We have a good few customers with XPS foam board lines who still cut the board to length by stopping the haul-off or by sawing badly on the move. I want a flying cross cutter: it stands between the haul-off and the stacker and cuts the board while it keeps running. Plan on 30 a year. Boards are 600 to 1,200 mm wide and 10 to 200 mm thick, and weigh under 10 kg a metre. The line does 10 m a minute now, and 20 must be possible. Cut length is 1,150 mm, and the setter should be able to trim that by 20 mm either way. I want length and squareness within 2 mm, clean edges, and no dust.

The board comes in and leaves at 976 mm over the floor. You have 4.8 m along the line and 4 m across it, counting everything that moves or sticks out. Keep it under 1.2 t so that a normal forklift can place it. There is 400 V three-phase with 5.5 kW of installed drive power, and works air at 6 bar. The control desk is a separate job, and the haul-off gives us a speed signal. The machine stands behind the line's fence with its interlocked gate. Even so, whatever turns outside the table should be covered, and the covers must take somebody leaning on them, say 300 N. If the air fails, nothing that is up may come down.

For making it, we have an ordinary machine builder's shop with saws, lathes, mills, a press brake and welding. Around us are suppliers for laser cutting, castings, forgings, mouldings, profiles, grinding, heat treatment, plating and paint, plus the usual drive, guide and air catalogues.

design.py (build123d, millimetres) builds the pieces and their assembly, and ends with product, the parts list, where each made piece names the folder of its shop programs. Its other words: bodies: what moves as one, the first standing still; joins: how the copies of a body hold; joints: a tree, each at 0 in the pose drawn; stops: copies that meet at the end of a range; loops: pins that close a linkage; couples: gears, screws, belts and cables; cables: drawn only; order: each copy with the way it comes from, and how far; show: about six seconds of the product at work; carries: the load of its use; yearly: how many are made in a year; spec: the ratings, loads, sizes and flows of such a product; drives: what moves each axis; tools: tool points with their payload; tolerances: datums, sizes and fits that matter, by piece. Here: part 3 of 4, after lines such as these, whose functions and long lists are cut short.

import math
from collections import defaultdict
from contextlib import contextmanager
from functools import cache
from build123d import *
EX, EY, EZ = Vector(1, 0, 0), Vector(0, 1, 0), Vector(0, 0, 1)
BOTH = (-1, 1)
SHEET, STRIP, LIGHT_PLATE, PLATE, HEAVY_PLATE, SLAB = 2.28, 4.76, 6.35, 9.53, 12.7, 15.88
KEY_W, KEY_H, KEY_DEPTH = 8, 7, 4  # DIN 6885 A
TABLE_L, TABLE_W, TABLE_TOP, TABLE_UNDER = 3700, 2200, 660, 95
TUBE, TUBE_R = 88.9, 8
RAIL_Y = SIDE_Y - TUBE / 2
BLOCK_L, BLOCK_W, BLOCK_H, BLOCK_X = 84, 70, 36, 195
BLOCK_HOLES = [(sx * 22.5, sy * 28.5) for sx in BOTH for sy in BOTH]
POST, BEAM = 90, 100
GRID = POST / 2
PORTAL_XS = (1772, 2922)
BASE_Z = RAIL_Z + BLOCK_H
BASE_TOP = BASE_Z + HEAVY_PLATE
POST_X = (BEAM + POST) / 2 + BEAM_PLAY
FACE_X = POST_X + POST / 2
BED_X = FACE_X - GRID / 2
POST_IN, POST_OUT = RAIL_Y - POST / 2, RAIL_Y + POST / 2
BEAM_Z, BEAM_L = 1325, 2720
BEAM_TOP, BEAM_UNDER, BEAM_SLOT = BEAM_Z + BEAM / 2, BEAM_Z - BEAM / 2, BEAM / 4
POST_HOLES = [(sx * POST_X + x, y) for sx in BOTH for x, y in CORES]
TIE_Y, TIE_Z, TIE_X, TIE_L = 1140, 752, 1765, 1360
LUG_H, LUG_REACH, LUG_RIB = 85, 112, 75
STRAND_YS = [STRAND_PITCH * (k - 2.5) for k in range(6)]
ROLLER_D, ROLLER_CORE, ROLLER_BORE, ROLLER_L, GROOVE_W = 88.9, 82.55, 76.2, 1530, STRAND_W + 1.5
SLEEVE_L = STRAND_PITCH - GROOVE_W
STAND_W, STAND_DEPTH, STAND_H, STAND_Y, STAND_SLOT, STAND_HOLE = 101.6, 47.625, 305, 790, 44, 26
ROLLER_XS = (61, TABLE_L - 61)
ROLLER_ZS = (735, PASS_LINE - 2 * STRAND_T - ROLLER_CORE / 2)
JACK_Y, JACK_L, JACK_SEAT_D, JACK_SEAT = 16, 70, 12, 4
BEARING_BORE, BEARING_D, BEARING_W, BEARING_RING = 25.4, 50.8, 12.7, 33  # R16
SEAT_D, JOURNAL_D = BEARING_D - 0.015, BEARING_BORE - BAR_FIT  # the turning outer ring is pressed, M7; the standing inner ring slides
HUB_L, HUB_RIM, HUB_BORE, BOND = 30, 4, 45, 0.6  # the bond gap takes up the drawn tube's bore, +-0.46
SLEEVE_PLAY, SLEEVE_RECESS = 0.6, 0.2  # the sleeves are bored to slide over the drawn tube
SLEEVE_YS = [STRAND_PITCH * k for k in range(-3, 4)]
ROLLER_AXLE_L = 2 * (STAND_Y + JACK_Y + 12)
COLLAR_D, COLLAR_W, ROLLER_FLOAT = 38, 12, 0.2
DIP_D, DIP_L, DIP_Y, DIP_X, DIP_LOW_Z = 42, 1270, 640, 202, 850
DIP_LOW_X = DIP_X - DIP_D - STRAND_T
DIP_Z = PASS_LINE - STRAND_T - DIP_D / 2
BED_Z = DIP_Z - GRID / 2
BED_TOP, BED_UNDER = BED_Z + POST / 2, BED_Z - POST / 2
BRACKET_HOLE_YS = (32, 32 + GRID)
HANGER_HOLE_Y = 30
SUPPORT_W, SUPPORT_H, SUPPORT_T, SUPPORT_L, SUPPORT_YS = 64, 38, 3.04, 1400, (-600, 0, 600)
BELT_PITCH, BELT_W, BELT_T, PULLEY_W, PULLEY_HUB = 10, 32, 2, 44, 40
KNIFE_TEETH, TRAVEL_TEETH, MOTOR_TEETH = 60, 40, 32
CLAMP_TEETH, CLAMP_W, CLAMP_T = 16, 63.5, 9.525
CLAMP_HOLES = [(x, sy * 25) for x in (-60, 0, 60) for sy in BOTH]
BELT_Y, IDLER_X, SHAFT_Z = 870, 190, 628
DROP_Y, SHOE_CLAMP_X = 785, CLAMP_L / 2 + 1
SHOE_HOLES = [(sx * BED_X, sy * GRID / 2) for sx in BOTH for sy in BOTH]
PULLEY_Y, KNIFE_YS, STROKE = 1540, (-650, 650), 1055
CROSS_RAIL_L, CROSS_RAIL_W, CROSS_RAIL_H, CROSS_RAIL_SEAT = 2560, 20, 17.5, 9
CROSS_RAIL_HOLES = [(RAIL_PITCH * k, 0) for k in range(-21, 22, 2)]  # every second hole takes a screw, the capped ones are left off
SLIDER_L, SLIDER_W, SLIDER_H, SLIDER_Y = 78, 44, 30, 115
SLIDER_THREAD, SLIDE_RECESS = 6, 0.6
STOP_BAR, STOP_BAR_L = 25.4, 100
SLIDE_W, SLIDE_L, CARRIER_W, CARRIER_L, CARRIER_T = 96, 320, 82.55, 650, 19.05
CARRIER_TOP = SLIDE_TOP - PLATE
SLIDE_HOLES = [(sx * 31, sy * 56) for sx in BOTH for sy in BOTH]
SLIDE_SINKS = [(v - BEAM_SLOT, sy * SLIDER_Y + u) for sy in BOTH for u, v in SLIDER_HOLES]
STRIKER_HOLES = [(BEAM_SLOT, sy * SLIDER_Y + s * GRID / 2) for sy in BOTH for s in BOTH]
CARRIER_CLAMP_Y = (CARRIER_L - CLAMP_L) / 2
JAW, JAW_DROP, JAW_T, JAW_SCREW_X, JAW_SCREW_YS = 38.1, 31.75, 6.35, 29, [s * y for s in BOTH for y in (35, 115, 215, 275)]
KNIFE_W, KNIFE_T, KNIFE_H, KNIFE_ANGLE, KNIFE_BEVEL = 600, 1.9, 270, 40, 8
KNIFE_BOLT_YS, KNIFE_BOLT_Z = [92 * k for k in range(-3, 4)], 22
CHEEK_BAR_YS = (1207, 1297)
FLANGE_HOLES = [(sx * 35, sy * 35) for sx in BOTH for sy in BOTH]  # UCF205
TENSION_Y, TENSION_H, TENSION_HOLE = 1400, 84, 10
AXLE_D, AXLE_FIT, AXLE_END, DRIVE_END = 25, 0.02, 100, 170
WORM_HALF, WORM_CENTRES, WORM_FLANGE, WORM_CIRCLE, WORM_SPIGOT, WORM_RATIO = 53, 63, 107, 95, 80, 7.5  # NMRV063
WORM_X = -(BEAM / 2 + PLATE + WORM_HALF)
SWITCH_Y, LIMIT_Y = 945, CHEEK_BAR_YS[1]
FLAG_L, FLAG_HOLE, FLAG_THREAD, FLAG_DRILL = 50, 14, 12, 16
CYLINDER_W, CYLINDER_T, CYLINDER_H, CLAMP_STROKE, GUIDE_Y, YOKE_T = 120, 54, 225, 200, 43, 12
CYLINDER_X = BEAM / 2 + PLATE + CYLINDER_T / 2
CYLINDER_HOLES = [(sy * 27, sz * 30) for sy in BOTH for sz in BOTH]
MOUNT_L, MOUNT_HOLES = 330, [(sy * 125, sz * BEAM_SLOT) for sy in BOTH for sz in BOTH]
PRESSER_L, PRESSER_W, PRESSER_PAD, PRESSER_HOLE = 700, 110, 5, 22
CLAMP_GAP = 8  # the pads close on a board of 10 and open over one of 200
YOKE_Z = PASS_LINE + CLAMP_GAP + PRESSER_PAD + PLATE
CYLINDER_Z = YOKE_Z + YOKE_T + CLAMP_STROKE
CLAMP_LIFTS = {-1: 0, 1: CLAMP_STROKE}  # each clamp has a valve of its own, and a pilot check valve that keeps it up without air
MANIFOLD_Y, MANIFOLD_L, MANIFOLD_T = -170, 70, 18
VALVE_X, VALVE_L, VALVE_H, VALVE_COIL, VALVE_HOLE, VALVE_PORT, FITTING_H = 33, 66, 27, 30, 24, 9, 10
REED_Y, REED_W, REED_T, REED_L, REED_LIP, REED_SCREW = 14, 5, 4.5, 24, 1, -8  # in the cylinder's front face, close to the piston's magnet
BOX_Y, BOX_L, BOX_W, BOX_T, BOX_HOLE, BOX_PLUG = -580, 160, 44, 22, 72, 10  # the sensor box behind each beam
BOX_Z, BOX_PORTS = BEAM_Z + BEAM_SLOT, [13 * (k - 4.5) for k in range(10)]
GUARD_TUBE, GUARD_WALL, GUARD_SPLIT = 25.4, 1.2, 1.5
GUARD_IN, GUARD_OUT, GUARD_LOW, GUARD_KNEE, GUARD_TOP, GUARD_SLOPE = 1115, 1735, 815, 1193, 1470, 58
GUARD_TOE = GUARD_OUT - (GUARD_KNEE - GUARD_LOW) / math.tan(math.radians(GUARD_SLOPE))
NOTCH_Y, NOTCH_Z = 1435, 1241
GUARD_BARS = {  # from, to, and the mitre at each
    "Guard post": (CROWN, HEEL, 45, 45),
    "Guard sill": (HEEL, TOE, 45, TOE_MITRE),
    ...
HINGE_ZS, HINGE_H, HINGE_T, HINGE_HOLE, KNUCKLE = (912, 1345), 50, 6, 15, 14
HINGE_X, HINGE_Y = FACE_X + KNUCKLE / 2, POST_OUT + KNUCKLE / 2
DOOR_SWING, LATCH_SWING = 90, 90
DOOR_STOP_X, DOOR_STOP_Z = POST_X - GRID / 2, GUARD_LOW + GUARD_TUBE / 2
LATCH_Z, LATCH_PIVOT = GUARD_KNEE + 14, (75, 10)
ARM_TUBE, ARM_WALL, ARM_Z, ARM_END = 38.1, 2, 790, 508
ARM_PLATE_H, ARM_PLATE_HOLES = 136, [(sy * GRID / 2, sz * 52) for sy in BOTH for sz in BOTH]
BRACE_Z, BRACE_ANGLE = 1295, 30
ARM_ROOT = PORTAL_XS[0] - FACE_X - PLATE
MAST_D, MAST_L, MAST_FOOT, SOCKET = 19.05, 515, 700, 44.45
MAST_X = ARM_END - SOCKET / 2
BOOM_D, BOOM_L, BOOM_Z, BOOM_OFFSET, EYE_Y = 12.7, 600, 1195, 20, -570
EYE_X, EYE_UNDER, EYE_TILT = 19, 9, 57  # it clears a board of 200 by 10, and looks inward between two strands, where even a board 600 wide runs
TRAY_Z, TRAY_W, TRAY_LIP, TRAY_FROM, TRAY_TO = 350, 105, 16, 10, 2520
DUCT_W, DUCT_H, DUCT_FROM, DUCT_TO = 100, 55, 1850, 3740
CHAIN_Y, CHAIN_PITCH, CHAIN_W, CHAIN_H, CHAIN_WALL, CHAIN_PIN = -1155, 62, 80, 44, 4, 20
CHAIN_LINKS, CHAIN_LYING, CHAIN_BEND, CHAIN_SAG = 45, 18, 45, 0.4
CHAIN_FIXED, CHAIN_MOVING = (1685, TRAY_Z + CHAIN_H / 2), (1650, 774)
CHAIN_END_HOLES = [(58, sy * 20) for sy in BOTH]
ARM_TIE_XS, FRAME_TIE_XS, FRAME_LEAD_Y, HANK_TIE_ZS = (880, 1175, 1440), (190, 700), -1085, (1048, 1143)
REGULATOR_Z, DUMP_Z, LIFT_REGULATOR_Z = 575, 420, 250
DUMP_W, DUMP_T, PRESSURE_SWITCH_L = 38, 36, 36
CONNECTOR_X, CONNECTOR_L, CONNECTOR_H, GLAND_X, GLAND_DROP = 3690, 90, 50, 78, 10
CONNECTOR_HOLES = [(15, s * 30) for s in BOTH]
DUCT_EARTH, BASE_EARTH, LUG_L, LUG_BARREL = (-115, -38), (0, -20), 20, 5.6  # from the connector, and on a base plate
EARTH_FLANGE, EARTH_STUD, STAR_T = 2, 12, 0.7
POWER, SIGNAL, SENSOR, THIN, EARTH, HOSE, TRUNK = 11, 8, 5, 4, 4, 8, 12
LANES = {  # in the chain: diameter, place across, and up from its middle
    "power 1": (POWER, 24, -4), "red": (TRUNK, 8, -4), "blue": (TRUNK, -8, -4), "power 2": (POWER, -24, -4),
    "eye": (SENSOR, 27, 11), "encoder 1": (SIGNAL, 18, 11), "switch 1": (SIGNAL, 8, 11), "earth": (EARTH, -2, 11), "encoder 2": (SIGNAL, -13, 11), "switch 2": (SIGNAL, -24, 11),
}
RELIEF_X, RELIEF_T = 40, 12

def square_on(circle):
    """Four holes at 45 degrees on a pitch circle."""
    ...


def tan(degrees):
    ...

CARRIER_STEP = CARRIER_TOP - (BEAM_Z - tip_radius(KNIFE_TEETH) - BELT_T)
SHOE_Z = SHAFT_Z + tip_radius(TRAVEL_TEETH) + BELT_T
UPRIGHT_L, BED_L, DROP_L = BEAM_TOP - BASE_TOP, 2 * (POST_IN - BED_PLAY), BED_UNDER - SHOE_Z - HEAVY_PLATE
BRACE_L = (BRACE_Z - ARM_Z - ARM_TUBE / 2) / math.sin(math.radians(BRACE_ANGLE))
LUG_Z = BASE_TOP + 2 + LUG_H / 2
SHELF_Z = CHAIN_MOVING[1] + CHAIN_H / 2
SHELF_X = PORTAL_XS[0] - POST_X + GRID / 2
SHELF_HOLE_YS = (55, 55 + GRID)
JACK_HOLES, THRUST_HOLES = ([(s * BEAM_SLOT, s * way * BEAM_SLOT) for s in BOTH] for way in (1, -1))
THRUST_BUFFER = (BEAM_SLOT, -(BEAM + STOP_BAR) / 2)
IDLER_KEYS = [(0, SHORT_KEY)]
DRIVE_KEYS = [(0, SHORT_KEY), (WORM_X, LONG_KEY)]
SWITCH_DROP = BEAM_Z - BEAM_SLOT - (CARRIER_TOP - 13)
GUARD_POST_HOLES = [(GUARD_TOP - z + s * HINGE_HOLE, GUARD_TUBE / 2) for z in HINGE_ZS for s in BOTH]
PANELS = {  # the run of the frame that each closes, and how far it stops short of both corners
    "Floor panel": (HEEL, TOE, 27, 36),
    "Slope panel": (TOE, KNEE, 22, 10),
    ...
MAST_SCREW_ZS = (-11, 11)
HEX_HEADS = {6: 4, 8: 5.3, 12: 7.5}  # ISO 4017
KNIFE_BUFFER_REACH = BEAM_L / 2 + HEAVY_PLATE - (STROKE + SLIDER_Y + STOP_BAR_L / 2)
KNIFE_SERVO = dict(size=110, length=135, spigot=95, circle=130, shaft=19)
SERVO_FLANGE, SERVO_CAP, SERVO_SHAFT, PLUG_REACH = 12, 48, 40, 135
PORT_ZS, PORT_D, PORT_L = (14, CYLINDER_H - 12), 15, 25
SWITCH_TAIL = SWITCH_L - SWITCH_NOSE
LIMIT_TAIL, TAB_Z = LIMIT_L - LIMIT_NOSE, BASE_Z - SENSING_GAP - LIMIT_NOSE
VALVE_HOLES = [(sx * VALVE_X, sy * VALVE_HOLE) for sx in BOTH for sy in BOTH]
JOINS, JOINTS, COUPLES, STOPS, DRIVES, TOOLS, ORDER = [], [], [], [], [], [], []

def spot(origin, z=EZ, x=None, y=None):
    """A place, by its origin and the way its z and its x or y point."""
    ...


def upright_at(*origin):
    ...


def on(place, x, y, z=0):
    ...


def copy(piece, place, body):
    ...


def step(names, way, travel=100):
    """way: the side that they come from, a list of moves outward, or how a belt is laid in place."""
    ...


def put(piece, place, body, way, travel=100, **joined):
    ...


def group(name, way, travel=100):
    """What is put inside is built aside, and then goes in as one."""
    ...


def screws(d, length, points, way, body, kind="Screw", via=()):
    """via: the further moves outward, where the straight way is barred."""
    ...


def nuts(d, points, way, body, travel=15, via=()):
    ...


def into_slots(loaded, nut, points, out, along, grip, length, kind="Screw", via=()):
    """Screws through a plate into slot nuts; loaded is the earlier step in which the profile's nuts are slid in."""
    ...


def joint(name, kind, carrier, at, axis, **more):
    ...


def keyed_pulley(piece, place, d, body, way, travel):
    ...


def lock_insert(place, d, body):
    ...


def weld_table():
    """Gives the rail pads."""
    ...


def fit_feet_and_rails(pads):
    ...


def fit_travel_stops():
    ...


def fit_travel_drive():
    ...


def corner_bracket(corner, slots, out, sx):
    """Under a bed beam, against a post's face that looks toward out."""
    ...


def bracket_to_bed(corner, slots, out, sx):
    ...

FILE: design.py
def erect_portal(n, x0):
    """Uprights, bed and dip rollers. Gives the steps that load the uprights' and the bed beams' slots."""
    posts, beds = {}, {}
    for sy in BOTH:
        base = spot((x0, sy * RAIL_Y, BASE_Z), EZ, y=EY * -sy)
        with group(f"uprights {n} {sy}", EZ):
            put("Base plate", base, "carriage", EZ)
            step([copy("Upright", upright_at(x0 + sx * POST_X, sy * RAIL_Y, BASE_TOP), "carriage") for sx in BOTH], EZ)
            screws(12, 30, [on(base, x, y) for x, y in POST_HOLES], -EZ, "carriage")
            posts[sy] = step([], EZ, UPRIGHT_L + 20)
        screws(8, 25, [on(base, s * BLOCK_X + u, v, HEAVY_PLATE) for s in BOTH for u, v in BLOCK_HOLES], EZ, "carriage")
    for sx in BOTH:
        out, face, inner = EX * sx, x0 + sx * FACE_X, x0 + sx * (FACE_X - GRID)
        corners = {sy: Vector(x0 + sx * BED_X, sy * POST_IN, BED_UNDER) for sy in BOTH}
        for sy in BOTH:  # set from the base plate by a gauge; the bed beam is laid on them
            corner_bracket(corners[sy], posts[sy], EY * -sy, sx)
        with group(f"bed {n} {sx}", EZ, 520):
            put("Bed beam", spot((x0 + sx * BED_X, -BED_L / 2, BED_Z), EY, EX), "carriage", EZ)
            beds[sx] = step([], EY, BED_L + 20)
            put("Board support", spot((inner, 0, BED_TOP), -out, y=-EZ), "carriage", -out)
            into_slots(beds[sx], "Slot nut", [(inner, y, DIP_Z) for y in SUPPORT_YS], -out, EY, SUPPORT_T, 16)
        for sy in BOTH:
            put("Joint plate", spot((face, sy * POST_IN, BED_Z), out, EY), "carriage", out, 30)
            into_slots(posts[sy], "Slot bar", [(face, sy * RAIL_Y + s * GRID / 2, BED_Z) for s in BOTH], out, EZ, PLATE, 20)
            into_slots(beds[sx], "Slot bar", [(face, sy * (POST_IN - GRID), BED_Z + s * GRID / 2) for s in BOTH], out, EY, PLATE, 20)
            bracket_to_bed(corners[sy], beds[sx], EY * -sy, sx)
            put("Roller bracket", spot((face, sy * DIP_Y, DIP_Z), out, y=EY * sy), "carriage", out, 30)
            into_slots(beds[sx], "Slot bar", [(face, sy * (DIP_Y + sum(BRACKET_HOLE_YS) / 2), DIP_Z)], out, EY, STRIP, 16)
    for sy in BOTH:
        put("Roller hanger", spot((x0, sy * (DIP_Y + STRIP), BED_UNDER), -EZ, y=EY * -sy), "carriage", -EZ, 30)
        for sx in BOTH:
            into_slots(beds[sx], "Slot nut", [(x0 + sx * BED_X, sy * (DIP_Y + STRIP - HANGER_HOLE_Y), BED_UNDER)], -EZ, EY, STRIP, 16)
    for k, (sx, x, z) in enumerate([(sx, x, z) for sx in BOTH for x, z in ((DIP_X, DIP_Z), (DIP_LOW_X, DIP_LOW_Z))], 4 * n - 3):
        centre = Vector(x0 + sx * x, 0, z)
        step([copy("Dip roller", spot(centre, EY), f"dip roller {k}"), copy("Dip roller axle", spot(centre, EY), "carriage")], EX * sx)
        for sy in BOTH:
            screws(8, 16, [centre + EY * sy * (DIP_Y + STRIP)], EY * sy, "carriage")
        joint(f"dip roller {k}", "hinge", "carriage", centre, EY)
    return posts, beds


def fit_beam(n, x0, y0):
    """The cross beam with its rail and its knife slide; it comes down on the uprights by its cap plates. Gives the step that loads its slots."""
    slide = f"knife {n}"
    with group(f"beam {n}", EZ, 450):
        put("Cross beam", spot((x0, -BEAM_L / 2, BEAM_Z), EY, EX), "carriage", EZ)
        slots = step([], EY, BEAM_L + 20)
        under = Vector(x0 - BEAM_SLOT, 0, BEAM_UNDER)
        put("Cross rail", spot(under, -EZ, EY), "carriage", -EZ)
        into_slots(slots, "Rail slot nut", [under + EY * y for y, _ in CROSS_RAIL_HOLES], -EZ, EY, CROSS_RAIL_SEAT, 20)
        with group(slide, EY, CROSS_RAIL_L):
            put("Slide plate", top := upright_at(x0, y0, CARRIER_TOP), slide, EZ)
            step([copy("Cross block", spot(under + EY * (y0 + s * SLIDER_Y), -EZ, EY), slide) for s in BOTH], EZ)
            screws(5, 14, [on(top, x, y, SLIDE_RECESS) for x, y in SLIDE_SINKS], -EZ, slide, "Sunk screw")
            put("Knife carrier", top, slide, -EZ)
            screws(6, 25, [on(top, x, y, PLATE) for x, y in SLIDE_HOLES], EZ, slide)
            put("Switch flag", flag := spot(on(top, -CARRIER_W / 2, 0, -CARRIER_T / 2), -EX, EY), slide, -EX, 30)
            screws(5, 14, [on(flag, s * FLAG_HOLE, 0, LIGHT_PLATE) for s in BOTH], -EX, slide, "Sunk screw")
            strikers = step([copy("Stop block", spot(on(top, BEAM_SLOT, s * SLIDER_Y, PLATE), EZ, EY * -s), slide) for s in BOTH], EZ)
            screws(8, 50, [on(top, x, y, PLATE + STOP_BAR) for x, y in STRIKER_HOLES], EZ, slide, "Sunk screw")
            for s in BOTH:  # drawn tight with a spanner from the side, once the belt's ends lie under them
                belt_clamp(spot(on(top, 0, s * CARRIER_CLAMP_Y, -CARRIER_STEP), EZ, EY), slide)
            seat = Vector(x0, y0, CARRIER_TOP - CARRIER_T)
            for sx in BOTH:
                put("Knife angle", spot(seat + EX * sx * KNIFE_T / 2, -EZ, y=EX * sx), slide, EX * sx)
                screws(6, 16, [seat + Vector(sx * JAW_SCREW_X, y, -JAW_T) for y in JAW_SCREW_YS], -EZ, slide)
                if sx < 0:
                    knife = put("Knife", spot(seat + EX * KNIFE_T / 2, -EX, y=EZ), slide, EX)
            screws(8, 25, [seat + Vector(-JAW_T - KNIFE_T / 2, y, -KNIFE_BOLT_Z) for y in KNIFE_BOLT_YS], -EX, slide)
            nuts(8, [seat + Vector(JAW_T + KNIFE_T / 2, y, -KNIFE_BOLT_Z) for y in KNIFE_BOLT_YS], EX, slide)
        for s, striker in zip(BOTH, strikers):
            put("Thrust plate", end := spot((x0, s * (BEAM_L + HEAVY_PLATE) / 2, BEAM_Z), -EY, EX), "carriage", EY * s)
            screws(12, 30, [on(end, u, v, -s * HEAVY_PLATE / 2) for u, v in THRUST_HOLES], EY * s, "carriage")
            buffer = put("Knife buffer", spot(on(end, *THRUST_BUFFER, -s * HEAVY_PLATE / 2), EY * -s, EX), "carriage", EY * s, KNIFE_BUFFER_REACH + 5)
            STOPS.append({"joint": slide, "at": s * STROKE - y0, "between": [striker, buffer]})
        caps = [upright_at(x0, sy * RAIL_Y, BEAM_TOP) for sy in BOTH]
        for cap in caps:
            put("Cap plate", cap, "carriage", EZ)
            into_slots(slots, "Slot bar", [on(cap, s * BEAM_SLOT, 0) for s in BOTH], EZ, EY, PLATE, 20)
    for sy, cap in zip(BOTH, caps):
        screws(12, 30, [on(cap, x, y, PLATE) for x, y in POST_HOLES], EZ, "carriage")
        put("Switch plate", holder := spot((x0 - BEAM / 2, sy * SWITCH_Y, BEAM_Z - BEAM_SLOT), -EX, y=EZ), "carriage", -EX, 30)
        into_slots(slots, "Slot bar", [holder.position], -EX, EY, STRIP, 16)
        put("Proximity switch", holder * Pos(0, -SWITCH_DROP, STRIP), "carriage", -EX, 30)
    put("Sensor box", box := spot((x0 + BEAM / 2, BOX_Y, BOX_Z), EX, EY), "carriage", EX, 30)
    into_slots(slots, "Rail slot nut", [on(box, s * BOX_HOLE, 0) for s in BOTH], EX, EY, CROSS_RAIL_SEAT, 20)
    joint(slide, "slide", "carriage", under + EY * y0, EY, range=(-STROKE - y0, STROKE - y0))
    TOOLS.append({"on": knife, "at": seat - EZ * (KNIFE_H - 5), "payload_kg": 0})  # a knife carries nothing: the board lies on the strands
    return slots


def fit_knife_drive(n, x0, slots, driven_end):
    def cheek_screws(sx, sy):
        bars = [Vector(x0 + sx * BEAM / 2, sy * y, BEAM_Z - s * BEAM_SLOT) for y in CHEEK_BAR_YS for s in BOTH]
        if sx > 0:  # the last pair of screws also holds the limit switch's plate
            put("Switch plate", holder := spot(bars[-1] + EX * PLATE, EX, y=EZ), "carriage", [EX * 20, EZ * 400])
            into_slots(slots, "Slot bar", [bars.pop()], EX, EY, PLATE + STRIP, 25, via=[EZ * 400])
            put("Limit switch", holder * Pos(0, -SWITCH_DROP, STRIP), "carriage", [EX * 40, EZ * 450])
        into_slots(slots, "Slot bar", bars, EX * sx, EY, PLATE, 20, via=[EZ * 400])

    def bearing_cheek(sx, sy, body):
        out = EX * sx
        put("Bearing cheek", cheek := spot((x0 + sx * BEAM / 2, sy * PULLEY_Y, BEAM_Z), out, EY * sy), "carriage", out, 60)
        cheek_screws(sx, sy)
        ring = spot(on(cheek, 0, 0, PLATE + 16), out, EZ)
        step([copy("Flange bearing", cheek * Pos(0, 0, PLATE), "carriage"), copy("Flange bearing insert", ring, body)], out, 60)
        screws(10, 25, [on(cheek, u, v, PLATE + 14) for u, v in FLANGE_HOLES], out, "carriage", via=[out * 40, EY * sy * 250])
        return ring

    def shaft_and_pulley(piece, keys, sy, body):
        place = spot((x0, sy * PULLEY_Y, BEAM_Z), EX, EY)
        with group(body, EX, 350):
            put(piece, place, body, EX)
            for x, length in keys:
                put(f"Key 8x7x{length}", spot(on(place, AXLE_D / 2 - KEY_DEPTH, 0, x), EY, EX), body, EY, 20)
        joint(body, "hinge", "carriage", place.position, EX)
        return keyed_pulley("Knife pulley", place, AXLE_D - AXLE_FIT, body, EX, 140)

    sy, body, rotor = driven_end, f"knife shaft {n}", f"knife rotor {n}"
    centre = Vector(x0 + WORM_X, sy * PULLEY_Y, BEAM_Z)
    flange = upright_at(*(centre + Vector(0, sy * WORM_CENTRES, WORM_FLANGE)))
    with group(f"worm box {n}", -EX, 60):
        put("Gearbox cheek", cheek := spot((x0 - BEAM / 2, sy * PULLEY_Y, BEAM_Z), -EX, EY * sy), "carriage", -EX)
        _, wheel, worm = step([copy("Worm box", spot(centre, EZ, y=EY * -sy), "carriage"), copy("Worm wheel", spot(centre, EX, EY), body), copy("Worm", flange * Pos(0, 0, -WORM_FLANGE), rotor)], -EX)
        screws(8, 20, [on(cheek, u, v) for u, v in square_on(WORM_CIRCLE)], EX, "carriage")
    cheek_screws(-1, sy)
    driver = shaft_and_pulley("Drive shaft", DRIVE_KEYS, sy, body)
    put("Shaft cover", cover := spot(centre - EX * WORM_HALF, -EX, EY), "carriage", -EX)
    screws(8, 20, [on(cover, u, v, PLATE) for u, v in square_on(WORM_CIRCLE)], -EX, "carriage")
    lock_insert(bearing_cheek(1, sy, body), AXLE_D - AXLE_FIT, body)
    servo = step([copy("Knife servo", flange, "carriage"), copy("Knife servo rotor", flange, rotor)], EZ)
    screws(8, 25, [on(flange, u, v, SERVO_FLANGE) for u, v in square_on(KNIFE_SERVO["circle"])], EZ, "carriage")
    joint(rotor, "hinge", "carriage", flange.position, EZ)

    sy, idle = -driven_end, f"knife idler {n}"
    first = bearing_cheek(-1, sy, idle)
    with group(f"tensioner {n}", [EY * sy * 15, EX * 200]):
        put("Tension plate", bar := spot((x0, sy * TENSION_Y, BEAM_Z), -EY, EX), "carriage", EX)
        screws(12, 55, [(x0 + u, sy * (BEAM_L / 2 + HEAVY_PLATE + 55), BEAM_Z + v) for u, v in JACK_HOLES], EY * sy, "carriage", "Hex screw")  # they push both cheeks along the beam
    idler = shaft_and_pulley("Idler shaft", IDLER_KEYS, sy, idle)
    for ring in (first, bearing_cheek(1, sy, idle)):
        lock_insert(ring, AXLE_D - AXLE_FIT, idle)
    for sx in BOTH:
        screws(8, 20, [on(bar, sx * (BEAM / 2 + PLATE), s * TENSION_HOLE) for s in BOTH], EX * sx, "carriage", via=[EZ * 400])

    belt = put("Knife belt", spot((x0, -PULLEY_Y, BEAM_Z), EX, EY), "carriage", "threaded")
    COUPLES.extend([
        {"follows": body, "drive": f"knife {n}", "ratio": 360 / (KNIFE_TEETH * BELT_PITCH), "between": [driver, f"Belt clamp-{2 * n + 3}"], "belt": belt},
        {"follows": idle, "drive": body, "between": [idler, driver], "belt": belt},
        {"follows": rotor, "drive": body, "ratio": WORM_RATIO, "between": [worm, wheel], "unit": True}])
    DRIVES.append({"joint": f"knife {n}", "by": servo, "rated": 440, "peak": 1300, "speed": 2500})  # 6.4 N m, 80 mm a turn, 88% through the worm


BOARD = 50  # the thickness that the machine is set for
REEDS = [Vector(CYLINDER_X + (CYLINDER_T - REED_T) / 2 - REED_LIP, s * REED_Y, CYLINDER_Z + 12 + lift)
         for s, lift in zip(BOTH, (BOARD - CLAMP_GAP, CLAMP_STROKE))]  # on the board, and up


def fit_clamps(n, x0, slots):
    for k, sx in enumerate(BOTH, 2 * n - 1):
        out, body, lift = EX * sx, f"clamp {k}", CLAMP_LIFTS[sx]
        put("Cylinder plate", mount := spot((x0 + sx * BEAM / 2, 0, BEAM_Z), out, y=EZ), "carriage", out)
        into_slots(slots, "Slot nut", [on(mount, y, z) for y, z in MOUNT_HOLES], out, EY, PLATE, 20)
        yoke = upright_at(x0 + sx * CYLINDER_X, 0, YOKE_Z + lift)
        with group(body, out, 200):
            cylinder = step([copy("Clamp cylinder", barrel := spot((x0 + sx * CYLINDER_X, 0, CYLINDER_Z), EZ, out), "carriage"), copy("Clamp rods", yoke, body)], EZ)
            put("Check valve", spot(on(barrel, CYLINDER_T / 2, 0, PORT_ZS[0]), out, y=EY), "carriage", out, 20)
            for reed in REEDS:
                put("Reed switch", switch := spot((x0 + sx * reed.X, reed.Y, reed.Z), EZ, y=-out), "carriage", EZ, CYLINDER_H)
                screws(3, 5, [on(switch, 0, REED_T / 2 - 5, REED_SCREW)], out, "carriage", "Set screw")
            presser = put("Presser plate", yoke * Pos(0, 0, -PLATE), body, -EZ)
            screws(8, 20, [on(yoke, 0, s * PRESSER_HOLE, -PLATE) for s in BOTH], -EZ, body, "Sunk screw")
            put("Presser pad", yoke * Pos(0, 0, -PLATE - PRESSER_PAD), body, -EZ, glue=[presser])
        screws(8, 55, [on(mount, y, z, PLATE + CYLINDER_T - 8) for y, z in CYLINDER_HOLES], out, "carriage", via=[out * 30, EZ * 400])
        joint(body, "slide", "carriage", yoke.position, EZ, range=(-lift, CLAMP_STROKE - lift))
        STOPS.extend({"joint": body, "at": end - lift, "between": cylinder[::-1]} for end in (0, CLAMP_STROKE))
        DRIVES.append({"joint": body, "by": cylinder, "rated": 620, "peak": 750, "speed": 350})  # pressing, at 5 and 6 bar
    put("Air manifold", place := upright_at(x0, MANIFOLD_Y, BEAM_TOP), "carriage", EZ, 20)
    into_slots(slots, "Slot nut", [on(place, s * BEAM_SLOT, 0) for s in BOTH], EZ, EY, MANIFOLD_T / 2, 20)
    step([copy("Solenoid valve", place * Pos(sx * VALVE_X, 0, MANIFOLD_T), "carriage") for sx in BOTH], EZ)
    screws(4, 35, [on(place, x, y, MANIFOLD_T + VALVE_H) for x, y in VALVE_HOLES], EZ, "carriage")


def belt_clamp(place, body, via=()):
    way = Plane(place).z_dir
    put("Belt clamp", place, body, [way * 16, *via] if via else way, 16)
    screws(6, 20, [on(place, x, y, CLAMP_T) for x, y in CLAMP_HOLES], way, body, "Hex screw", via and [way * 10, *via])


def couple_portals(posts, beds):
    """Each belt pulls the second portal by a shoe on two posts, and the tie rods take the first along."""
    x = PORTAL_XS[1]
    for sy in BOTH:
        with group(f"drive posts {sy}", [EX * -450, EZ * 750]):
            put("Drive shoe", shoe := spot((x, sy * DROP_Y, SHOE_Z), EZ, y=EY * sy), "carriage", EZ)
            step([copy("Drive post", shoe * Pos(sx * BED_X, 0, HEAVY_PLATE), "carriage") for sx in BOTH], EZ)
            screws(12, 30, [on(shoe, u, v) for u, v in SHOE_HOLES], -EZ, "carriage")
            slots = step([], EZ)
        for sx in BOTH:
            for s in BOTH:
                corner_bracket(corner := Vector(x + sx * BED_X, sy * DROP_Y + s * GRID, BED_UNDER), slots, EY * s, sx)
                bracket_to_bed(corner, beds[1][sx], EY * s, sx)
            belt_clamp(spot((x + sx * SHOE_CLAMP_X, sy * BELT_Y, SHOE_Z), -EZ, EX), "carriage", [EY * sy * 80, EZ * -140, EY * sy * 400])  # one for each end of the belt
        faces = [x0 + FACE_X for x0 in PORTAL_XS]
        for end, face, loaded in zip(BOTH, faces, posts):
            with group(f"tie lug {end} {sy}", EY * sy, 170):
                lug = put("Tie lug", spot((face + PLATE / 2, sy * RAIL_Y, LUG_Z), EX * sy, EY * sy), "carriage", EX)
                put("Tie lug rib", spot((face + PLATE, sy * (RAIL_Y + LUG_REACH - STRIP / 2), LUG_Z), EY * end, EX), "carriage", EX, weld=[lug])
            into_slots(loaded[sy], "Slot bar", [(face, sy * RAIL_Y + s * GRID / 2, LUG_Z) for s in BOTH], EX, EZ, PLATE, 20, via=[EX * 100, EZ * 750])
        step([copy("Nut M20", spot((face + PLATE * (s > 0), sy * TIE_Y, TIE_Z), EX * s, EZ), "carriage") for face in faces for s in BOTH], EZ, 80)
        put("Tie rod", spot((TIE_X, sy * TIE_Y, TIE_Z), -EX), "carriage", -EX, TIE_L)

def fit_rollers_and_strands():
    for k, (end, x, z) in enumerate([(end, x, z) for end, x in zip(BOTH, ROLLER_XS) for z in ROLLER_ZS], 1):
        body, inward = f"end roller {k}", EX * -end
        with group(body, EX * end, 150):
            tube = put("Roller tube", spot((x, -ROLLER_L / 2, z), EY, y=inward), body, EZ)
            for y in SLEEVE_YS:
                put("Roller sleeve", sleeve := spot(Vector(x, y, z) - inward * SLEEVE_PLAY / 2, EY, y=inward), body, EY, ROLLER_L / 2 + SLEEVE_L - y)
                screws(3, 8, [on(sleeve, 0, ROLLER_D / 2 - SLEEVE_RECESS)], inward, body, "Sunk screw")
            for s in BOTH:
                with group(f"roller hub {k} {s}", EY * s):
                    hub = put("Roller hub", place := spot((x, s * (ROLLER_L / 2 + HUB_RIM), z), EY * s), body, EY * s, glue=[tube])  # epoxy; a jig centres it on the tube's outside
                    seat = place * Pos(0, 0, -BEARING_W)
                    outer, _ = step([copy("Roller bearing outer ring", seat, body), copy("Roller bearing inner ring", seat, "table")], EY * s)
                    JOINS.append([outer, hub, "press"])
        collars = [spot((x, s * (ROLLER_L / 2 + HUB_RIM + ROLLER_FLOAT), z), EY * s, y=-inward) for s in BOTH]
        step([copy("Shaft collar", collar, "table") for collar in collars], EX * end)
        put("Roller axle", axle := spot((x, 0, z), EY, y=inward), "table", EY, ROLLER_AXLE_L + 30)
        screws(6, 6, [on(collar, 0, JOURNAL_D / 2 + 6, COLLAR_W / 2) for collar in collars], -inward, "table", "Set screw")
        # The screws hold the lower axle in its holes, and push the upper one along its slots to tension and track the strands.
        step([copy("Thin nut M8", spot(on(axle, 0, STAND_W / 2, s * (STAND_Y + JACK_Y)), inward), "table") for s in BOTH], [inward * 10, EZ * 60])
        screws(8, JACK_L, [on(axle, 0, BEARING_BORE / 2 - JACK_SEAT + JACK_L, s * (STAND_Y + JACK_Y)) for s in BOTH], inward, "table", "Hex screw")
        joint(body, "hinge", "table", (x, 0, z), EY)
    for y in STRAND_YS:
        step([copy("Strand", upright_at(0, y, 0), "table"), copy("Strand dips", upright_at(0, y, 0), "carriage")], "threaded")


def fit_sensor_arm(slots):
    y, face = -RAIL_Y, PORTAL_XS[0] - FACE_X
    seats = [spot((face, y, z), -EX, y=EZ) for z in (ARM_Z, BRACE_Z)]
    with group("sensor arm", [EZ * 3, EY * -200]):
        low = put("Arm plate", seats[0], "carriage", EX)
        arm = put("Sensor arm", spot((ARM_END, y, ARM_Z), EX, EY), "carriage", -EX, weld=[low])
        rise = Vector(1, 0, tan(BRACE_ANGLE)).normalized()
        brace = put("Arm brace", spot(Vector(ARM_ROOT, y, BRACE_Z) - rise * BRACE_L, -EY, rise), "carriage", EZ, weld=[arm])
        put("Arm plate", seats[1], "carriage", EX, weld=[brace])
        put("Mast socket", upright_at(MAST_X, y, ARM_Z), "carriage", -EX, weld=[arm])
    into_slots(slots, "Slot nut", [on(seat, u, v) for seat in seats for u, v in ARM_PLATE_HOLES], -EX, EZ, PLATE, 20, via=[EY * -250])
    put("Sensor mast", upright_at(MAST_X, y, MAST_FOOT), "carriage", EZ, 150)
    screws(8, 16, [(MAST_X, y - MAST_D / 2 - 16, ARM_Z + z) for z in MAST_SCREW_ZS], -EY, "carriage")
    screws(8, 25, [(MAST_X - MAST_D / 2 - 25, y, ARM_Z)], -EX, "carriage")
    put("Cross clamp", upright_at(MAST_X, y, BOOM_Z), "carriage", EZ, 50)
    screws(6, 16, [(MAST_X + MAST_D / 2 + 16, y, BOOM_Z)], EX, "carriage")
    x = MAST_X - BOOM_OFFSET
    put("Sensor boom", spot((x, y - 60, BOOM_Z), EY), "carriage", EY)
    put("Photo eye", upright_at(x, EYE_Y, BOOM_Z), "carriage", EY)
    screws(6, 16, [(x - BOOM_D / 2 - 16, v, BOOM_Z) for v in (y, EYE_Y)], -EX, "carriage")


def chain_headings(travel):
    """The way each link points, in degrees from +x: flat in the tray, round the bend, then sagging up to the carriage."""
    lying, rise = CHAIN_LYING - 1, 8
    for _ in range(200):
        headings = [min(180, max(180 - CHAIN_BEND * (k - lying), rise + CHAIN_SAG * (k - 24))) if k >= CHAIN_LYING else 180 for k in range(CHAIN_LINKS)]
        x, z = chain_pivots(headings)[-1]
        lying += (x - CHAIN_MOVING[0] - travel) / (4 * CHAIN_PITCH)
        rise += (CHAIN_MOVING[1] - z) / 50
    return headings


def chain_pivots(headings):
    pivots = [CHAIN_FIXED]
    for heading in map(math.radians, headings):
        pivots.append((pivots[-1][0] + CHAIN_PITCH * math.cos(heading), pivots[-1][1] + CHAIN_PITCH * math.sin(heading)))
    return pivots


@cache
def chain_bends(travel):
    headings = chain_headings(travel)
    return [a - b for a, b in zip([180] + headings, headings)]


def link_body(k):
    """The first links never leave the tray."""
    return "table" if k < CHAIN_LYING else "carriage" if k == CHAIN_LINKS else f"chain link {k + 1}"


def fit_chain_and_services(slots):
    headings = chain_headings(0)
    pivots = [Vector(x, CHAIN_Y, z) for x, z in chain_pivots(headings)]
    put("Chain bracket", spot((SHELF_X, -POST_OUT, SHELF_Z), -EY, y=EZ), "carriage", -EY, 120)
    into_slots(slots, "Slot bar", [(SHELF_X, -POST_OUT, SHELF_Z + sum(SHELF_HOLE_YS) / 2)], -EY, EZ, STRIP, 16)
    fixed, moving = spot(pivots[0], EZ, EX), spot(pivots[-1], -EZ, EX)
    with group("chain", -EY, 150):
        links = []
        put("Chain fixed end", fixed, "table", EZ)
        for k, (pivot, heading) in enumerate(zip(pivots, headings)):
            links.append(put("Chain link", place := Location(pivot, (0, -heading, 0)), link_body(k), Plane(place).x_dir, CHAIN_PITCH))
        links.append(put("Chain moving end", moving, "carriage", EX))
        for s in BOTH:
            pins = step([copy("Chain pin", spot(p + EY * s * CHAIN_W / 2, EY * s), link_body(k)) for k, p in enumerate(pivots)], EY * s, 15)
            JOINS.extend([pin, link, "press"] for pin, link in zip(pins, links))  # the caps snap in; their barbs are left off
    for end, bracket, grip, length, body in ((fixed, "Chain fixed end-1", SHEET, 12, "table"), (moving, links[-1], STRIP, 16, "carriage")):
        way = Plane(end).z_dir
        screws(6, length, [on(end, x, y, -CHAIN_H / 2 - grip) for x, y in CHAIN_END_HOLES], -way, body)
        nuts(6, [on(end, x, y, CHAIN_WALL - CHAIN_H / 2) for x, y in CHAIN_END_HOLES], way, body, CHAIN_H, [EY * -150])
        put("Strain relief", spot(on(end, RELIEF_X, 0), way, y=EY), body, [way * CHAIN_H, EY * -150], clamp=[bracket])  # squeezed between the cheeks
    joint(link_body(CHAIN_LYING), "hinge", "table", pivots[CHAIN_LYING], EY, range=(0, CHAIN_BEND))
    STOPS.append({"joint": link_body(CHAIN_LYING), "at": 0, "between": [links[CHAIN_LYING], "Chain tray-1"]})
    for k in range(CHAIN_LYING + 1, CHAIN_LINKS):
        bent = round(chain_bends(0)[k])
        joint(link_body(k), "hinge", link_body(k - 1), pivots[k], EY, range=(-5 - bent, CHAIN_BEND + 5 - bent), limp=True)
    put("Base connector", place := upright_at(CONNECTOR_X, CHAIN_Y, TRAY_Z + SHEET), "table", EZ)
    screws(6, 12, [on(place, x, y, -SHEET) for x, y in CONNECTOR_HOLES], -EZ, "table")
    put("Earth lug", lug := place * Pos(*DUCT_EARTH, EARTH_FLANGE), "table", EZ)
    put("Serrated washer", lug * Pos(0, 0, 1), "table", EZ)
    nuts(6, [on(lug, 0, 0, 1 + STAR_T)], EZ, "table", 100)
    put("Earth lug", lug := spot((PORTAL_XS[0], BASE_EARTH[1] - RAIL_Y, BASE_TOP), EZ, -EY), "carriage", -EY, 200)
    put("Serrated washer", lug * Pos(0, 0, 1), "carriage", [EZ * 100, EY * -200])
    screws(6, 12, [on(lug, 0, 0, 1 + STAR_T)], EZ, "carriage", via=[EZ * 100, EY * -200])
    for piece, z in (("Air regulator", REGULATOR_Z), ("Air regulator", LIFT_REGULATOR_Z), ("Dump valve", DUMP_Z)):
        put(piece, place := spot((TABLE_L + PLATE, -RAIL_Y, z), EX, y=EZ), "table", EX)
        screws(6, 12, [on(place, s * 25, 0, 4) for s in BOTH], EX, "table")
    put("Pressure switch", place * Pos(0, 0, DUMP_T), "table", EX)


def tie_leads():
    for x in ARM_TIE_XS:
        put("Short cable tie", spot((x, -RAIL_Y, ARM_Z), EX, y=-EY), "carriage", "tied", tie=["Sensor arm-1"])
    for x in FRAME_TIE_XS:
        put("Long cable tie", spot((x, -RAIL_Y, TABLE_UNDER + TUBE / 2), EX, EY), "table", "tied", tie=["Lower beam-2"])
    for z in HANK_TIE_ZS:
        put("Hank tie", upright_at(MAST_X, -RAIL_Y, z), "carriage", "tied", tie=["Sensor mast-1"])


def door_stop(x0, sx, sy, slots):
    """A screw with a lock nut behind the door's heel rung. It is set so that the latch draws the door against it."""
    seat, out = Vector(x0 + sx * DOOR_STOP_X, sy * POST_OUT, DOOR_STOP_Z), EY * sy
    on_chain_bracket = (x0, sx, sy) == (PORTAL_XS[0], -1, -1)
    slots.append(copy("Slot nut", spot(seat, out, EZ), "carriage"))
    if not on_chain_bracket:
        put("Washer M8", spot(seat, out), "carriage", out, 30)
    put("Thin nut M8", spot(seat + out * (STRIP if on_chain_bracket else 1.6), out), "carriage", out, 30)
    return screws(8, 20, [seat + out * (GUARD_IN - POST_OUT - HEX_HEADS[8])], out, "carriage", "Hex screw")[0]


def hang_door(body, x0, sx, sy, notched, slots):
    """Half a guard: a side frame and an open inner frame, with rungs and sheets between them. Gives the rungs and the inner bars that take a latch."""
    def at(x, point):
        return Vector(x0 + sx * x, sy * point[0], point[1])

    def along(x, start, end):
        """On a run of the frame: x along it, y into the frame."""
        run = (at(x, end) - at(x, start)).normalized()
        return spot(at(x, start), EX * sy, run)

    def frame(x, names):
        bars = []
        for name in names:
            bars.append(put(name, along(x, *GUARD_BARS[name][:2]), body, EX * -sx, 40, weld=bars[-1:]))
        return bars

    side, inner, half = FACE_X - GUARD_TUBE / 2, GUARD_SPLIT + GUARD_TUBE / 2, GUARD_TUBE / 2
    middle, axis = (side + inner) / 2, EZ * -sx * sy
    stop = door_stop(x0, sx, sy, slots)
    for z in HINGE_ZS:
        pin = at(HINGE_X, (HINGE_Y, z))
        step([copy("Hinge post leaf", spot(pin, axis, EX * -sx), "carriage"), copy("Hinge door leaf", spot(pin, axis, EY * sy), body)], EX * sx, 60)
        into_slots(slots, "Hinge slot bar", [at(BED_X, (POST_OUT, z))], EY * sy, EZ, HINGE_T, 16, "Sunk screw")
    top = ["Guard stub", "Guard ledge", "Guard jamb", "Guard short head"] if notched else ["Guard nose", "Guard head"]
    inner_top = ["Guard inner stub", "Guard inner short head"] if notched else ["Guard nose", "Guard inner head"]
    with group(body, [EY * sy * 28, EX * sx * 300]):
        bars = frame(side, ["Guard post", "Guard sill", "Guard slope"] + top)
        JOINS.append([bars[-1], bars[0], "weld"])
        put("Notched side panel" if notched else "Side panel", spot(at(side, (0, 0)), EX * sy, EY * sy), body, EX * -sx, 40, weld=bars[:3] + bars[-1:])
        rung_places = [(GUARD_IN + half, GUARD_LOW + half), (GUARD_TOE - 20, GUARD_LOW + half), (GUARD_OUT - half, NOTCH_Z - half if notched else LATCH_Z),
                       ((NOTCH_Y if notched else GUARD_OUT) - half, GUARD_TOP - half), (GUARD_IN + half, GUARD_TOP - half)]
        rungs = step([copy("Guard rung", spot(at(middle, p), EX, EY), body) for p in rung_places], EX * -sx, 40)
        inside = frame(inner, ["Guard inner sill", "Guard slope", inner_top[0]]) + frame(inner, inner_top[1:])
        if not notched:
            JOINS.append([*inside[2:], "weld"])
        for rung, outer_bar, inner_bar in zip(rungs, (1, 1, 3, -1, -1), (0, 0, 2, 3, 3)):
            JOINS.extend([[rung, bars[outer_bar], "weld"], [rung, inside[inner_bar], "weld"]])
        strips = [("Floor panel", 1, 0), ("Slope panel", 2, 1)] + ([("Stub panel", 3, 2), ("Short roof panel", -1, 3)] if notched else [("Nose panel", 3, 2), ("Roof panel", -1, 3)])
        for name, outer_bar, inner_bar in strips:
            start, end, first, last = PANELS[name]
            place = along(middle, start, end) * Location(((math.dist(start, end) + first - last) / 2, half, 0), (90, 0, 0))
            put(name, place, body, Plane(place).z_dir, 40, weld=[bars[outer_bar], inside[inner_bar]])
        bolts = [(GUARD_IN + y, GUARD_TOP - x) for x, y in GUARD_POST_HOLES]
        rivets = step([copy("Rivet nut", spot(at(FACE_X, p), EX * -sx), body) for p in bolts], EX * sx, 20)
        JOINS.extend([rivet, bars[0], "crimp"] for rivet in rivets)
    screws(6, 16, [at(FACE_X + HINGE_T, p) for p in bolts], EX * sx, body, "Sunk screw")
    STOPS.append({"joint": body, "at": 0, "between": [rungs[0], stop]})
    return rungs[2:4], inside[2:4]


def fit_guard(k, x0, sy, driven, slots):
    """Two doors, latched at the knee; where no worm box stands through the roof, also at the brow."""
    left, right, opened = f"door {2 * k - 1}", f"door {2 * k}", {}
    _, bars = hang_door(left, x0, -1, sy, driven, slots)
    rungs, _ = hang_door(right, x0, 1, sy, False, slots)
    latches = {f"latch {k}": spot((x0, sy * GUARD_OUT, LATCH_Z), EY * sy, EX)}
    if not driven:
        latches[f"top latch {k}"] = upright_at(x0, sy * (GUARD_OUT - GUARD_TUBE / 2), GUARD_TOP)
    for (latch, place), bar, rung in zip(latches.items(), bars, rungs):
        keeper = put("Latch keeper", place, left, Plane(place).z_dir, 30, weld=[bar])
        base, lever = step([copy("Latch base", place, right), copy("Latch lever", place, latch)], Plane(place).z_dir, 30)
        JOINS.append([base, rung, "weld"])
        opened[latch] = LATCH_SWING
        joint(latch, "hinge", right, on(place, LATCH_PIVOT[0], 0, LATCH_PIVOT[1]), Plane(place).y_dir, range=(0, LATCH_SWING), holds_by=[lever, keeper])
    for sx, door in zip(BOTH, (left, right)):
        joint(door, "hinge", "carriage", (x0 + sx * HINGE_X, sy * HINGE_Y, HINGE_ZS[0]), EZ * -sx * sy, range=(0, DOOR_SWING), after=opened, holds_by=[lever, keeper])


def assemble():
    fit_feet_and_rails(weld_table())
    fit_travel_drive()
    posts, beds = zip(*[erect_portal(n, x0) for n, x0 in enumerate(PORTAL_XS, 1)])
    couple_portals(posts, beds)
    fit_rollers_and_strands()
    fit_travel_stops()
    for n, (x0, y0, driven_end) in enumerate(zip(PORTAL_XS, KNIFE_YS, BOTH), 1):
        slots = fit_beam(n, x0, y0)
        fit_clamps(n, x0, slots)
        fit_knife_drive(n, x0, slots, driven_end)
    fit_sensor_arm(posts[0][-1])
    fit_chain_and_services(posts[0][-1])
    tie_leads()
    for k, (n, sy) in enumerate([(n, sy) for n in range(2) for sy in BOTH], 1):
        fit_guard(k, PORTAL_XS[n], sy, sy == BOTH[n], posts[n][sy])


assemble()


# ================================================================ leads and hoses

# Along the profiles and the tie rod they are tied every 300; those ties are left off
BLACK, RED, BLUE, GREEN = "black rubber", "#e2401c plastic", "#1c56b0 plastic", "#6fa820 plastic"
SPAN = PORTAL_XS[1] - PORTAL_XS[0]
GAP_Y = -(POST_OUT + GUARD_IN) / 2  # between the near uprights and their guard
RISER_Y = 1090  # a servo's leads rise over the guard inside the hinge's line, clear of the swinging door
EXIT_Z, OVER_CAP, UNDER_BELT, LOWER_TOP = CHAIN_MOVING[1], BEAM_TOP + 34, BEAM_TOP + 28, TABLE_UNDER + TUBE
CONNECTOR_TOP = TRAY_Z + SHEET + CONNECTOR_H
COIL = [(-345, 605), (-110, 635), (-75, 735), (-290, 720)]
CONDUIT_END = (3830, -1636)
END_CONDUIT = 18  # it takes the far limit switch's lead across the table's left end
END_CONDUIT_WAY = [(TUBE / 2, 850, 560), (TUBE / 2, 700, 560), (-14, 540, 380), (-14, 660, 20, 250), (-14, 0, 60, 250), (-14, -550, 165), (-14, -800, 230), (60, -900, 225)]
HANK = [(440, 1215), (485, 1215), (512, 998), (476, 998)]
CABLES = []


def laid(body, corners, reach=110):
    """Points along a run of straights; a corner is rounded as far back as reach, or as its own fourth figure, if its neighbours allow."""
    reaches = [(*corner, reach)[3] for corner in corners]
    corners = [Vector(tuple(corner)[:3]) for corner in corners]
    legs = [b - a for a, b in zip(corners, corners[1:])]
    turns = [0] + [tan(a.get_angle(b) / 2) for a, b in zip(legs, legs[1:])] + [0]
    radii = [leg.length / (a + b or 1) for leg, a, b in zip(legs, turns, turns[1:])]
    backs = [0] + [min(most, turn * a, turn * b) for most, turn, a, b in zip(reaches[1:], turns[1:], radii, radii[1:])] + [0]
    points = []
    for start, leg, first, last in zip(corners, legs, backs, backs[1:]):
        way, end = leg.normalized(), leg.length - last
        points += [[body, start + way * s, way] for s in ((first, end) if end - first > 4 else (first if last else end,))]
    return points


def lead(d, finish, points):
    CABLES.append({"d": d, "finish": finish, "through": points})


def at_portal(n, *corners):
    return [(PORTAL_XS[n - 1] + x, *rest) for x, *rest in corners]


def lane_of(name):
    return CHAIN_Y + LANES[name][1], LANES[name][2]


def through_chain(name, corners, bulge=0):
    """From the base connector along the duct and through the chain in its lane; then on over the carriage."""
    (lane, up), headings = lane_of(name), chain_headings(0)
    pivots, level = chain_pivots(headings), CHAIN_FIXED[1] + up
    slack = [(DUCT_FROM + x, lane, level + z) for x, z in ((520, 0), (280, bulge), (90, 0))] if bulge else []
    points = laid("table", [(CONNECTOR_X - CONNECTOR_L / 2, lane, level), *slack, (pivots[CHAIN_LYING][0] + CHAIN_PITCH / 2, lane, level)])
    for k in range(CHAIN_LYING, CHAIN_LINKS):
        link = Location((pivots[k][0], lane, pivots[k][1]), (0, -headings[k], 0))
        points.append([link_body(k), on(link, CHAIN_PITCH / 2, 0, -up), Plane(link).x_dir])
    return points + laid("carriage", [(CHAIN_MOVING[0] + CHAIN_PITCH / 2, lane, EXIT_Z - up), *corners])


def up_the_gap(name, turn, x):
    """Out of the chain, up between the first portal's near uprights, and aside to x before the knife's path."""
    lane, up = lane_of(name)
    return at_portal(1, (max(turn - 50, -36), lane, EXIT_Z - up), (turn, GAP_Y + 22 - turn / 3, EXIT_Z + 8), (turn, GAP_Y, 880), (x, GAP_Y, 980))


def spare_coil(k, turns):
    """Spare length hangs coiled under the tie rod; k is the lead's place in the bundle."""
    ring = [(x + 4 * k * (1 if x < -200 else -1), z + 4 * k * (1 if z < 680 else -1)) for x, z in COIL]
    return at_portal(2, *[(x, -1168 + 11 * k + 3 * i, z) for i, (x, z) in enumerate(ring * turns + ring[:2])])


def up_second_portal(k, d):
    y, face = 30 - RAIL_Y - 12 * k, -FACE_X - d / 2 - 1
    return at_portal(2, (-80 - 9 * k, GAP_Y - 7, 760), (-180, GAP_Y, 830 - 9 * k), (-168, y, 900), (-168, y, 990), (face, y, 1080), (face, y, OVER_CAP + 30, 55),
                     (-80, -940, OVER_CAP - 6 + 4 * k), (-BEAM / 2 - d / 2 - 1, -840, BEAM_Z - 24 + 12 * k))


def spare_ring(y, z, spare):
    """A ring of a sensor lead's spare length on a beam's left face."""
    return [(-BEAM / 2 - SENSOR - 2 * i, y + u * spare, z - v * spare) for i, (u, v) in enumerate(((1, 0), (1, 2), (-1, 2), (-1, 0))) if spare]


def round_cylinder(d, z, sx=-1):
    """Off a beam's face, round its clamp cylinder and back."""
    face, round_it = sx * (BEAM / 2 + d / 2 + 1), sx * (CYLINDER_X + CYLINDER_T / 2 + d / 2 + 1)
    return [(face, -280, z), (round_it, -130, z), (round_it, 130, z), (face, 280, z)]


def into_servo(n, d):
    rise, reach = (-30, PLUG_REACH) if d == POWER else (SERVO_CAP / 2, PLUG_REACH - 15)
    sy, z = BOTH[n - 1], BEAM_Z + WORM_FLANGE + KNIFE_SERVO["length"] + rise
    y, apart = sy * (PULLEY_Y + WORM_CENTRES), 12 * (d != POWER)
    return at_portal(n, (-170, sy * RISER_Y, 1500 + apart), (-280, sy * 1400, 1500 + apart), (WORM_X - reach - 55, y, z), (WORM_X - reach, y, z))


def into_box_top(n, x):
    """Across the beam, under its belt."""
    y, middle = BOX_Y - BOX_HOLE + 7, (BEAM + BOX_T) / 2
    return at_portal(n, (x, y, UNDER_BELT), (middle, y, UNDER_BELT), (middle, y, BOX_Z + BOX_W / 2))


def wire_beam(n):
    """Every switch and valve of a beam plugs into its sensor box."""
    plugs = [(BEAM / 2 + BOX_T + BOX_PLUG, BOX_Y + y, BOX_Z) for y in BOX_PORTS]
    face, level = BEAM / 2 + THIN, BEAM_Z - BEAM_SLOT - SWITCH_DROP

    def wire(d, port, *corners):
        lead(d, BLACK, laid("carriage", at_portal(n, plugs[port], *corners)))

    def toward_clamps(port):
        """The leads leave their plugs one outside the other, and lie one above the other on the beam."""
        (x, y, z), apart = plugs[port], (THIN + 1) * (len(plugs) - 1 - port)
        return [(x + 16 + apart, y, z), (x + 16 + apart, BOX_Y + 100, z + 20 - apart), (face, BOX_Y + 170, z + 20 - apart)]

    for port, sy in enumerate(BOTH, 1):
        (x, y, _), z, spare, tail = plugs[port], (BEAM_Z, BEAM_UNDER + 10)[n - 1], (30, 0)[n - 1], -BEAM / 2 - STRIP - SWITCH_TAIL
        along = round_cylinder(SENSOR, z) + spare_ring(700, z, spare) if sy > 0 else spare_ring(-720, z, spare)[::-1]
        wire(SENSOR, port, (x + 20, y, BOX_Z), (x + 20, y, UNDER_BELT), (-68, y, UNDER_BELT, 18), (-68, y, z, 20), *along,
             (-BEAM / 2 - SENSOR - spare / 3, sy * (SWITCH_Y - 130), z), (tail - 40, sy * SWITCH_Y, level), (tail, sy * SWITCH_Y, level))
    tail = BEAM / 2 + PLATE + STRIP + LIMIT_TAIL
    near = [(plugs[0][0] + 16, plugs[0][1], BOX_Z), (plugs[0][0] + 16, BOX_Y - 100, BOX_Z), (face, BOX_Y - 170, BOX_Z)]
    far = toward_clamps(3) + round_cylinder(THIN, toward_clamps(3)[-1][2], 1)
    for port, sy, along in ((0, -1, near), (3, 1, far)):
        wire(THIN, port, *along, (face, sy * 800, along[-1][2]), (tail, sy * 950, OVER_CAP + 19), (tail, sy * 1170, OVER_CAP + 19, 40),
             (tail + 15, sy * LIMIT_Y, BEAM_Z), (tail + 15, sy * LIMIT_Y, level), (tail, sy * LIMIT_Y, level))
    for port, sx in enumerate(BOTH, 4):
        coil, z, along = MANIFOLD_Y - VALVE_L / 2 - VALVE_COIL, BEAM_TOP + MANIFOLD_T + VALVE_H / 2, toward_clamps(port)
        y = coil - 26 + 4 * sx
        wire(THIN, port, *along, (face, y - 80, along[-1][2]), (face + 14, y, along[-1][2]), (face + 14, y, z), (sx * VALVE_X, y, z), (sx * VALVE_X, coil, z))
    for port, (sx, reed) in enumerate([(sx, reed) for sx in BOTH[::-1] for reed in REEDS], 6):
        along, x, z = toward_clamps(port), sx * reed.X, CYLINDER_Z + CYLINDER_H + 8 * port
        wire(THIN, port, *along, (face, -230, along[-1][2], 30), (face + 12, -120, z, 25), (x, reed.Y - 5 * port, z), (x, reed.Y, z), (x, reed.Y, reed.Z + REED_L / 2))


def into_manifold(n, x):
    return at_portal(n, *[(x, MANIFOLD_Y - y, BEAM_TOP + MANIFOLD_T / 2) for y in (110, MANIFOLD_L / 2)])


def wire_carriage():
    for name, d, turn, x in (("power 1", POWER, 16, -94), ("encoder 1", SIGNAL, 4, -82)):
        over_hinge = at_portal(1, (x, GAP_Y, 1495 + x), (x - 66, -RISER_Y, 1540 + x))
        lead(d, BLACK, through_chain(name, up_the_gap(name, turn, x) + over_hinge + into_servo(1, d)))
    over_cap = at_portal(1, (-66, GAP_Y, OVER_CAP, 28), (-66, -970, OVER_CAP), (-42, -860, BEAM_TOP + 5), (-42, -750, BEAM_TOP + 5))
    lead(SIGNAL, BLACK, through_chain("switch 1", up_the_gap("switch 1", -5, -66) + over_cap + into_box_top(1, -42)))
    for k, name in enumerate(("power 2", "encoder 2", "switch 2")):
        d, (lane, up), behind = LANES[name][0], lane_of(name), 17 - TIE_Y + 10 * k
        along_rod = at_portal(1, (20, lane, EXIT_Z - up), (90, lane - 10, EXIT_Z - up), (190, lane - 10, EXIT_Z - up), (250, -TIE_Y - 10, EXIT_Z + 10 - up), (320, behind, EXIT_Z + 10 - up),
                              (440, behind, TIE_Z), (SPAN - 300, behind, TIE_Z))
        z = BEAM_Z - 24 + 12 * k
        if name == "switch 2":
            end = at_portal(2, (-70, -740, z), (-70, BOX_Y - BOX_HOLE + 7, z)) + into_box_top(2, -70)
        else:
            end = at_portal(2, *round_cylinder(d, z), (-BEAM / 2 - d / 2 - 1, SWITCH_Y - 170, z), (-70, 950, OVER_CAP + 10 * k)) + into_servo(2, d)
        lead(d, BLACK, through_chain(name, along_rod + spare_coil(k, 2) + up_second_portal(k, d) + end))
    (lane, up), z = lane_of("earth"), BASE_TOP + LUG_BARREL / 2
    lead(EARTH, GREEN, through_chain("earth", at_portal(1, (-28, lane, EXIT_Z - up), (-22, lane, z), (0, -1130, z), (0, BASE_EARTH[1] - RAIL_Y - LUG_L, z))))
    (lane, up), arm, boom = lane_of("eye"), -RAIL_Y - ARM_TUBE / 2 - 3, MAST_X - BOOM_OFFSET
    hank = [(x, arm - 22 + 1.3 * i, z) for i, (x, z) in enumerate(HANK * 4)]
    lead(SENSOR, BLACK, through_chain("eye", [
        *at_portal(1, (-18, lane, EXIT_Z - up), (-18, GAP_Y, 725), (-170, GAP_Y, 725), (-280, arm, ARM_Z, 40)), (783, arm, ARM_Z), (610, arm - 3, 760), (MAST_X + 10, arm - 6, 820),
        (MAST_X - 6, arm - 24, 1010), *hank, (MAST_X - 45, arm + 10, BOOM_Z - 40), (boom, -960, BOOM_Z - 12), (boom, -890, BOOM_Z - 80), (boom + 10, -810, BOOM_Z - 2),
        (boom + 10, EYE_Y - 110, BOOM_Z), (boom + EYE_X, EYE_Y - 55, BOOM_Z + 20), (boom + EYE_X, EYE_Y - 10, BOOM_Z + 20)]))
    for n in (1, 2):
        wire_beam(n)


def air_port(side, z, x=26):
    """Of a unit on the service plate, on its near (-1) or far (1) side."""
    return Vector(TABLE_L + PLATE + x, side * DUMP_W / 2 - RAIL_Y, z)


def pipe_clamps():
    """Blue presses and red lifts: through the chain to the first manifold, from there to the second, and from each valve to its cylinder."""
    def over_cap(x):
        return at_portal(1, (x, GAP_Y - 8, OVER_CAP + 4, 42), (x, -990, OVER_CAP), (x - 60, -860, BEAM_TOP + 7)) + into_manifold(1, x - 60)

    low, high = air_port(-1, LIFT_REGULATOR_Z), air_port(-1, DUMP_Z + 12, DUMP_T / 2)
    sources = ([low, low - EY * 50, (3560, low.Y - 50, low.Z), (3370, -1095, low.Z), (3370, -1095, 335), (3592, -1095, 335), (3592, -1095, 475)],
               [high, high - EY * 60, (3620, lane_of("blue")[0], 486)])
    for k, (name, colour, port, source) in enumerate(zip(("red", "blue"), (RED, BLUE), PORT_ZS, sources)):
        lane, feed, onward = lane_of(name)[0], 58 + 13 * k, 101 - 12.5 * k
        supply = laid("table", [*source, (3520, lane, 470 + 12 * k), (3180, lane, CHAIN_FIXED[1]), (3000, lane, CHAIN_FIXED[1])])
        lead(TRUNK, colour, supply + through_chain(name, up_the_gap(name, 29 + 13 * k, feed) + over_cap(feed), 55 + 12 * k)[1:])
        droop = at_portal(1, (onward, GAP_Y + 1, 706 - 13 * k, 42), (200, GAP_Y, 706 - 13 * k), (450 + 50 * k, -TIE_Y, TIE_Z - 14))
        onto_beam = at_portal(2, (-BEAM / 2 - 7, -560, BEAM_Z + 12 + 12 * k), (-BEAM / 2 - 12, -420, BEAM_TOP + 16 + 12 * k))
        lead(TRUNK, colour, laid("carriage", over_cap(onward)[::-1] + droop + spare_coil(3 + k, 0) + up_second_portal(3 + k, TRUNK) + onto_beam + into_manifold(2, 16 * k - 40)))
        for n in (1, 2):
            for sx in BOTH:
                y, x, z = MANIFOLD_Y + BOTH[k] * VALVE_PORT, sx * (CYLINDER_X + CYLINDER_T / 2 + PORT_L - 7), CYLINDER_Z + port + PORT_D / 2
                past_upper_port = [] if k else [(x, -14, z + 130), (x, 0, z + 50)]
                lead(HOSE, colour, laid("carriage", at_portal(n, (sx * VALVE_X, y, BEAM_TOP + MANIFOLD_T + VALVE_H + FITTING_H), (sx * VALVE_X, y, 1535 + 12 * k),
                                                              (x, 14 * k - 14, 1535 + 12 * k), *past_upper_port, (x, 0, z))))
                if k:  # the pressing air opens the check valve
                    under, upper = (CYLINDER_Z + v for v in PORT_ZS)
                    lead(THIN, colour, laid("carriage", at_portal(n, (x, PORT_D / 2, upper), (x, PORT_L + 16, upper), (x, PORT_L + 16, under), (x, PORT_L, under))))
    inlet, port = Vector(CONNECTOR_X + 20, CHAIN_Y - 20, CONNECTOR_TOP), air_port(-1, REGULATOR_Z)
    lead(TRUNK, BLUE, laid("table", [inlet, inlet + EZ * 60, (port.X, inlet.Y, port.Z), port]))
    start, end = air_port(1, REGULATOR_Z), air_port(1, DUMP_Z + 12, DUMP_T / 2)
    lead(TRUNK, BLUE, laid("table", [start, start + EY * 130, end + EY * 130, end]))
    start, end = air_port(1, DUMP_Z - 12, DUMP_T / 2), air_port(1, LIFT_REGULATOR_Z)
    lead(TRUNK, BLUE, laid("table", [start, start + EY * 160, (end.X, -660, 520), (end.X, -660, 340), end + EY * 120, end]))


def into_connector(k):
    """Over the duct's edge, and down into one of the glands on top of the base connector."""
    x, y = CONNECTOR_X - 30, CHAIN_Y - 32 + 30 * k
    return [(3545 + 8 * k, y, CONNECTOR_TOP + 30), (x, y, CONNECTOR_TOP + 42), (x, y, CONNECTOR_TOP)]
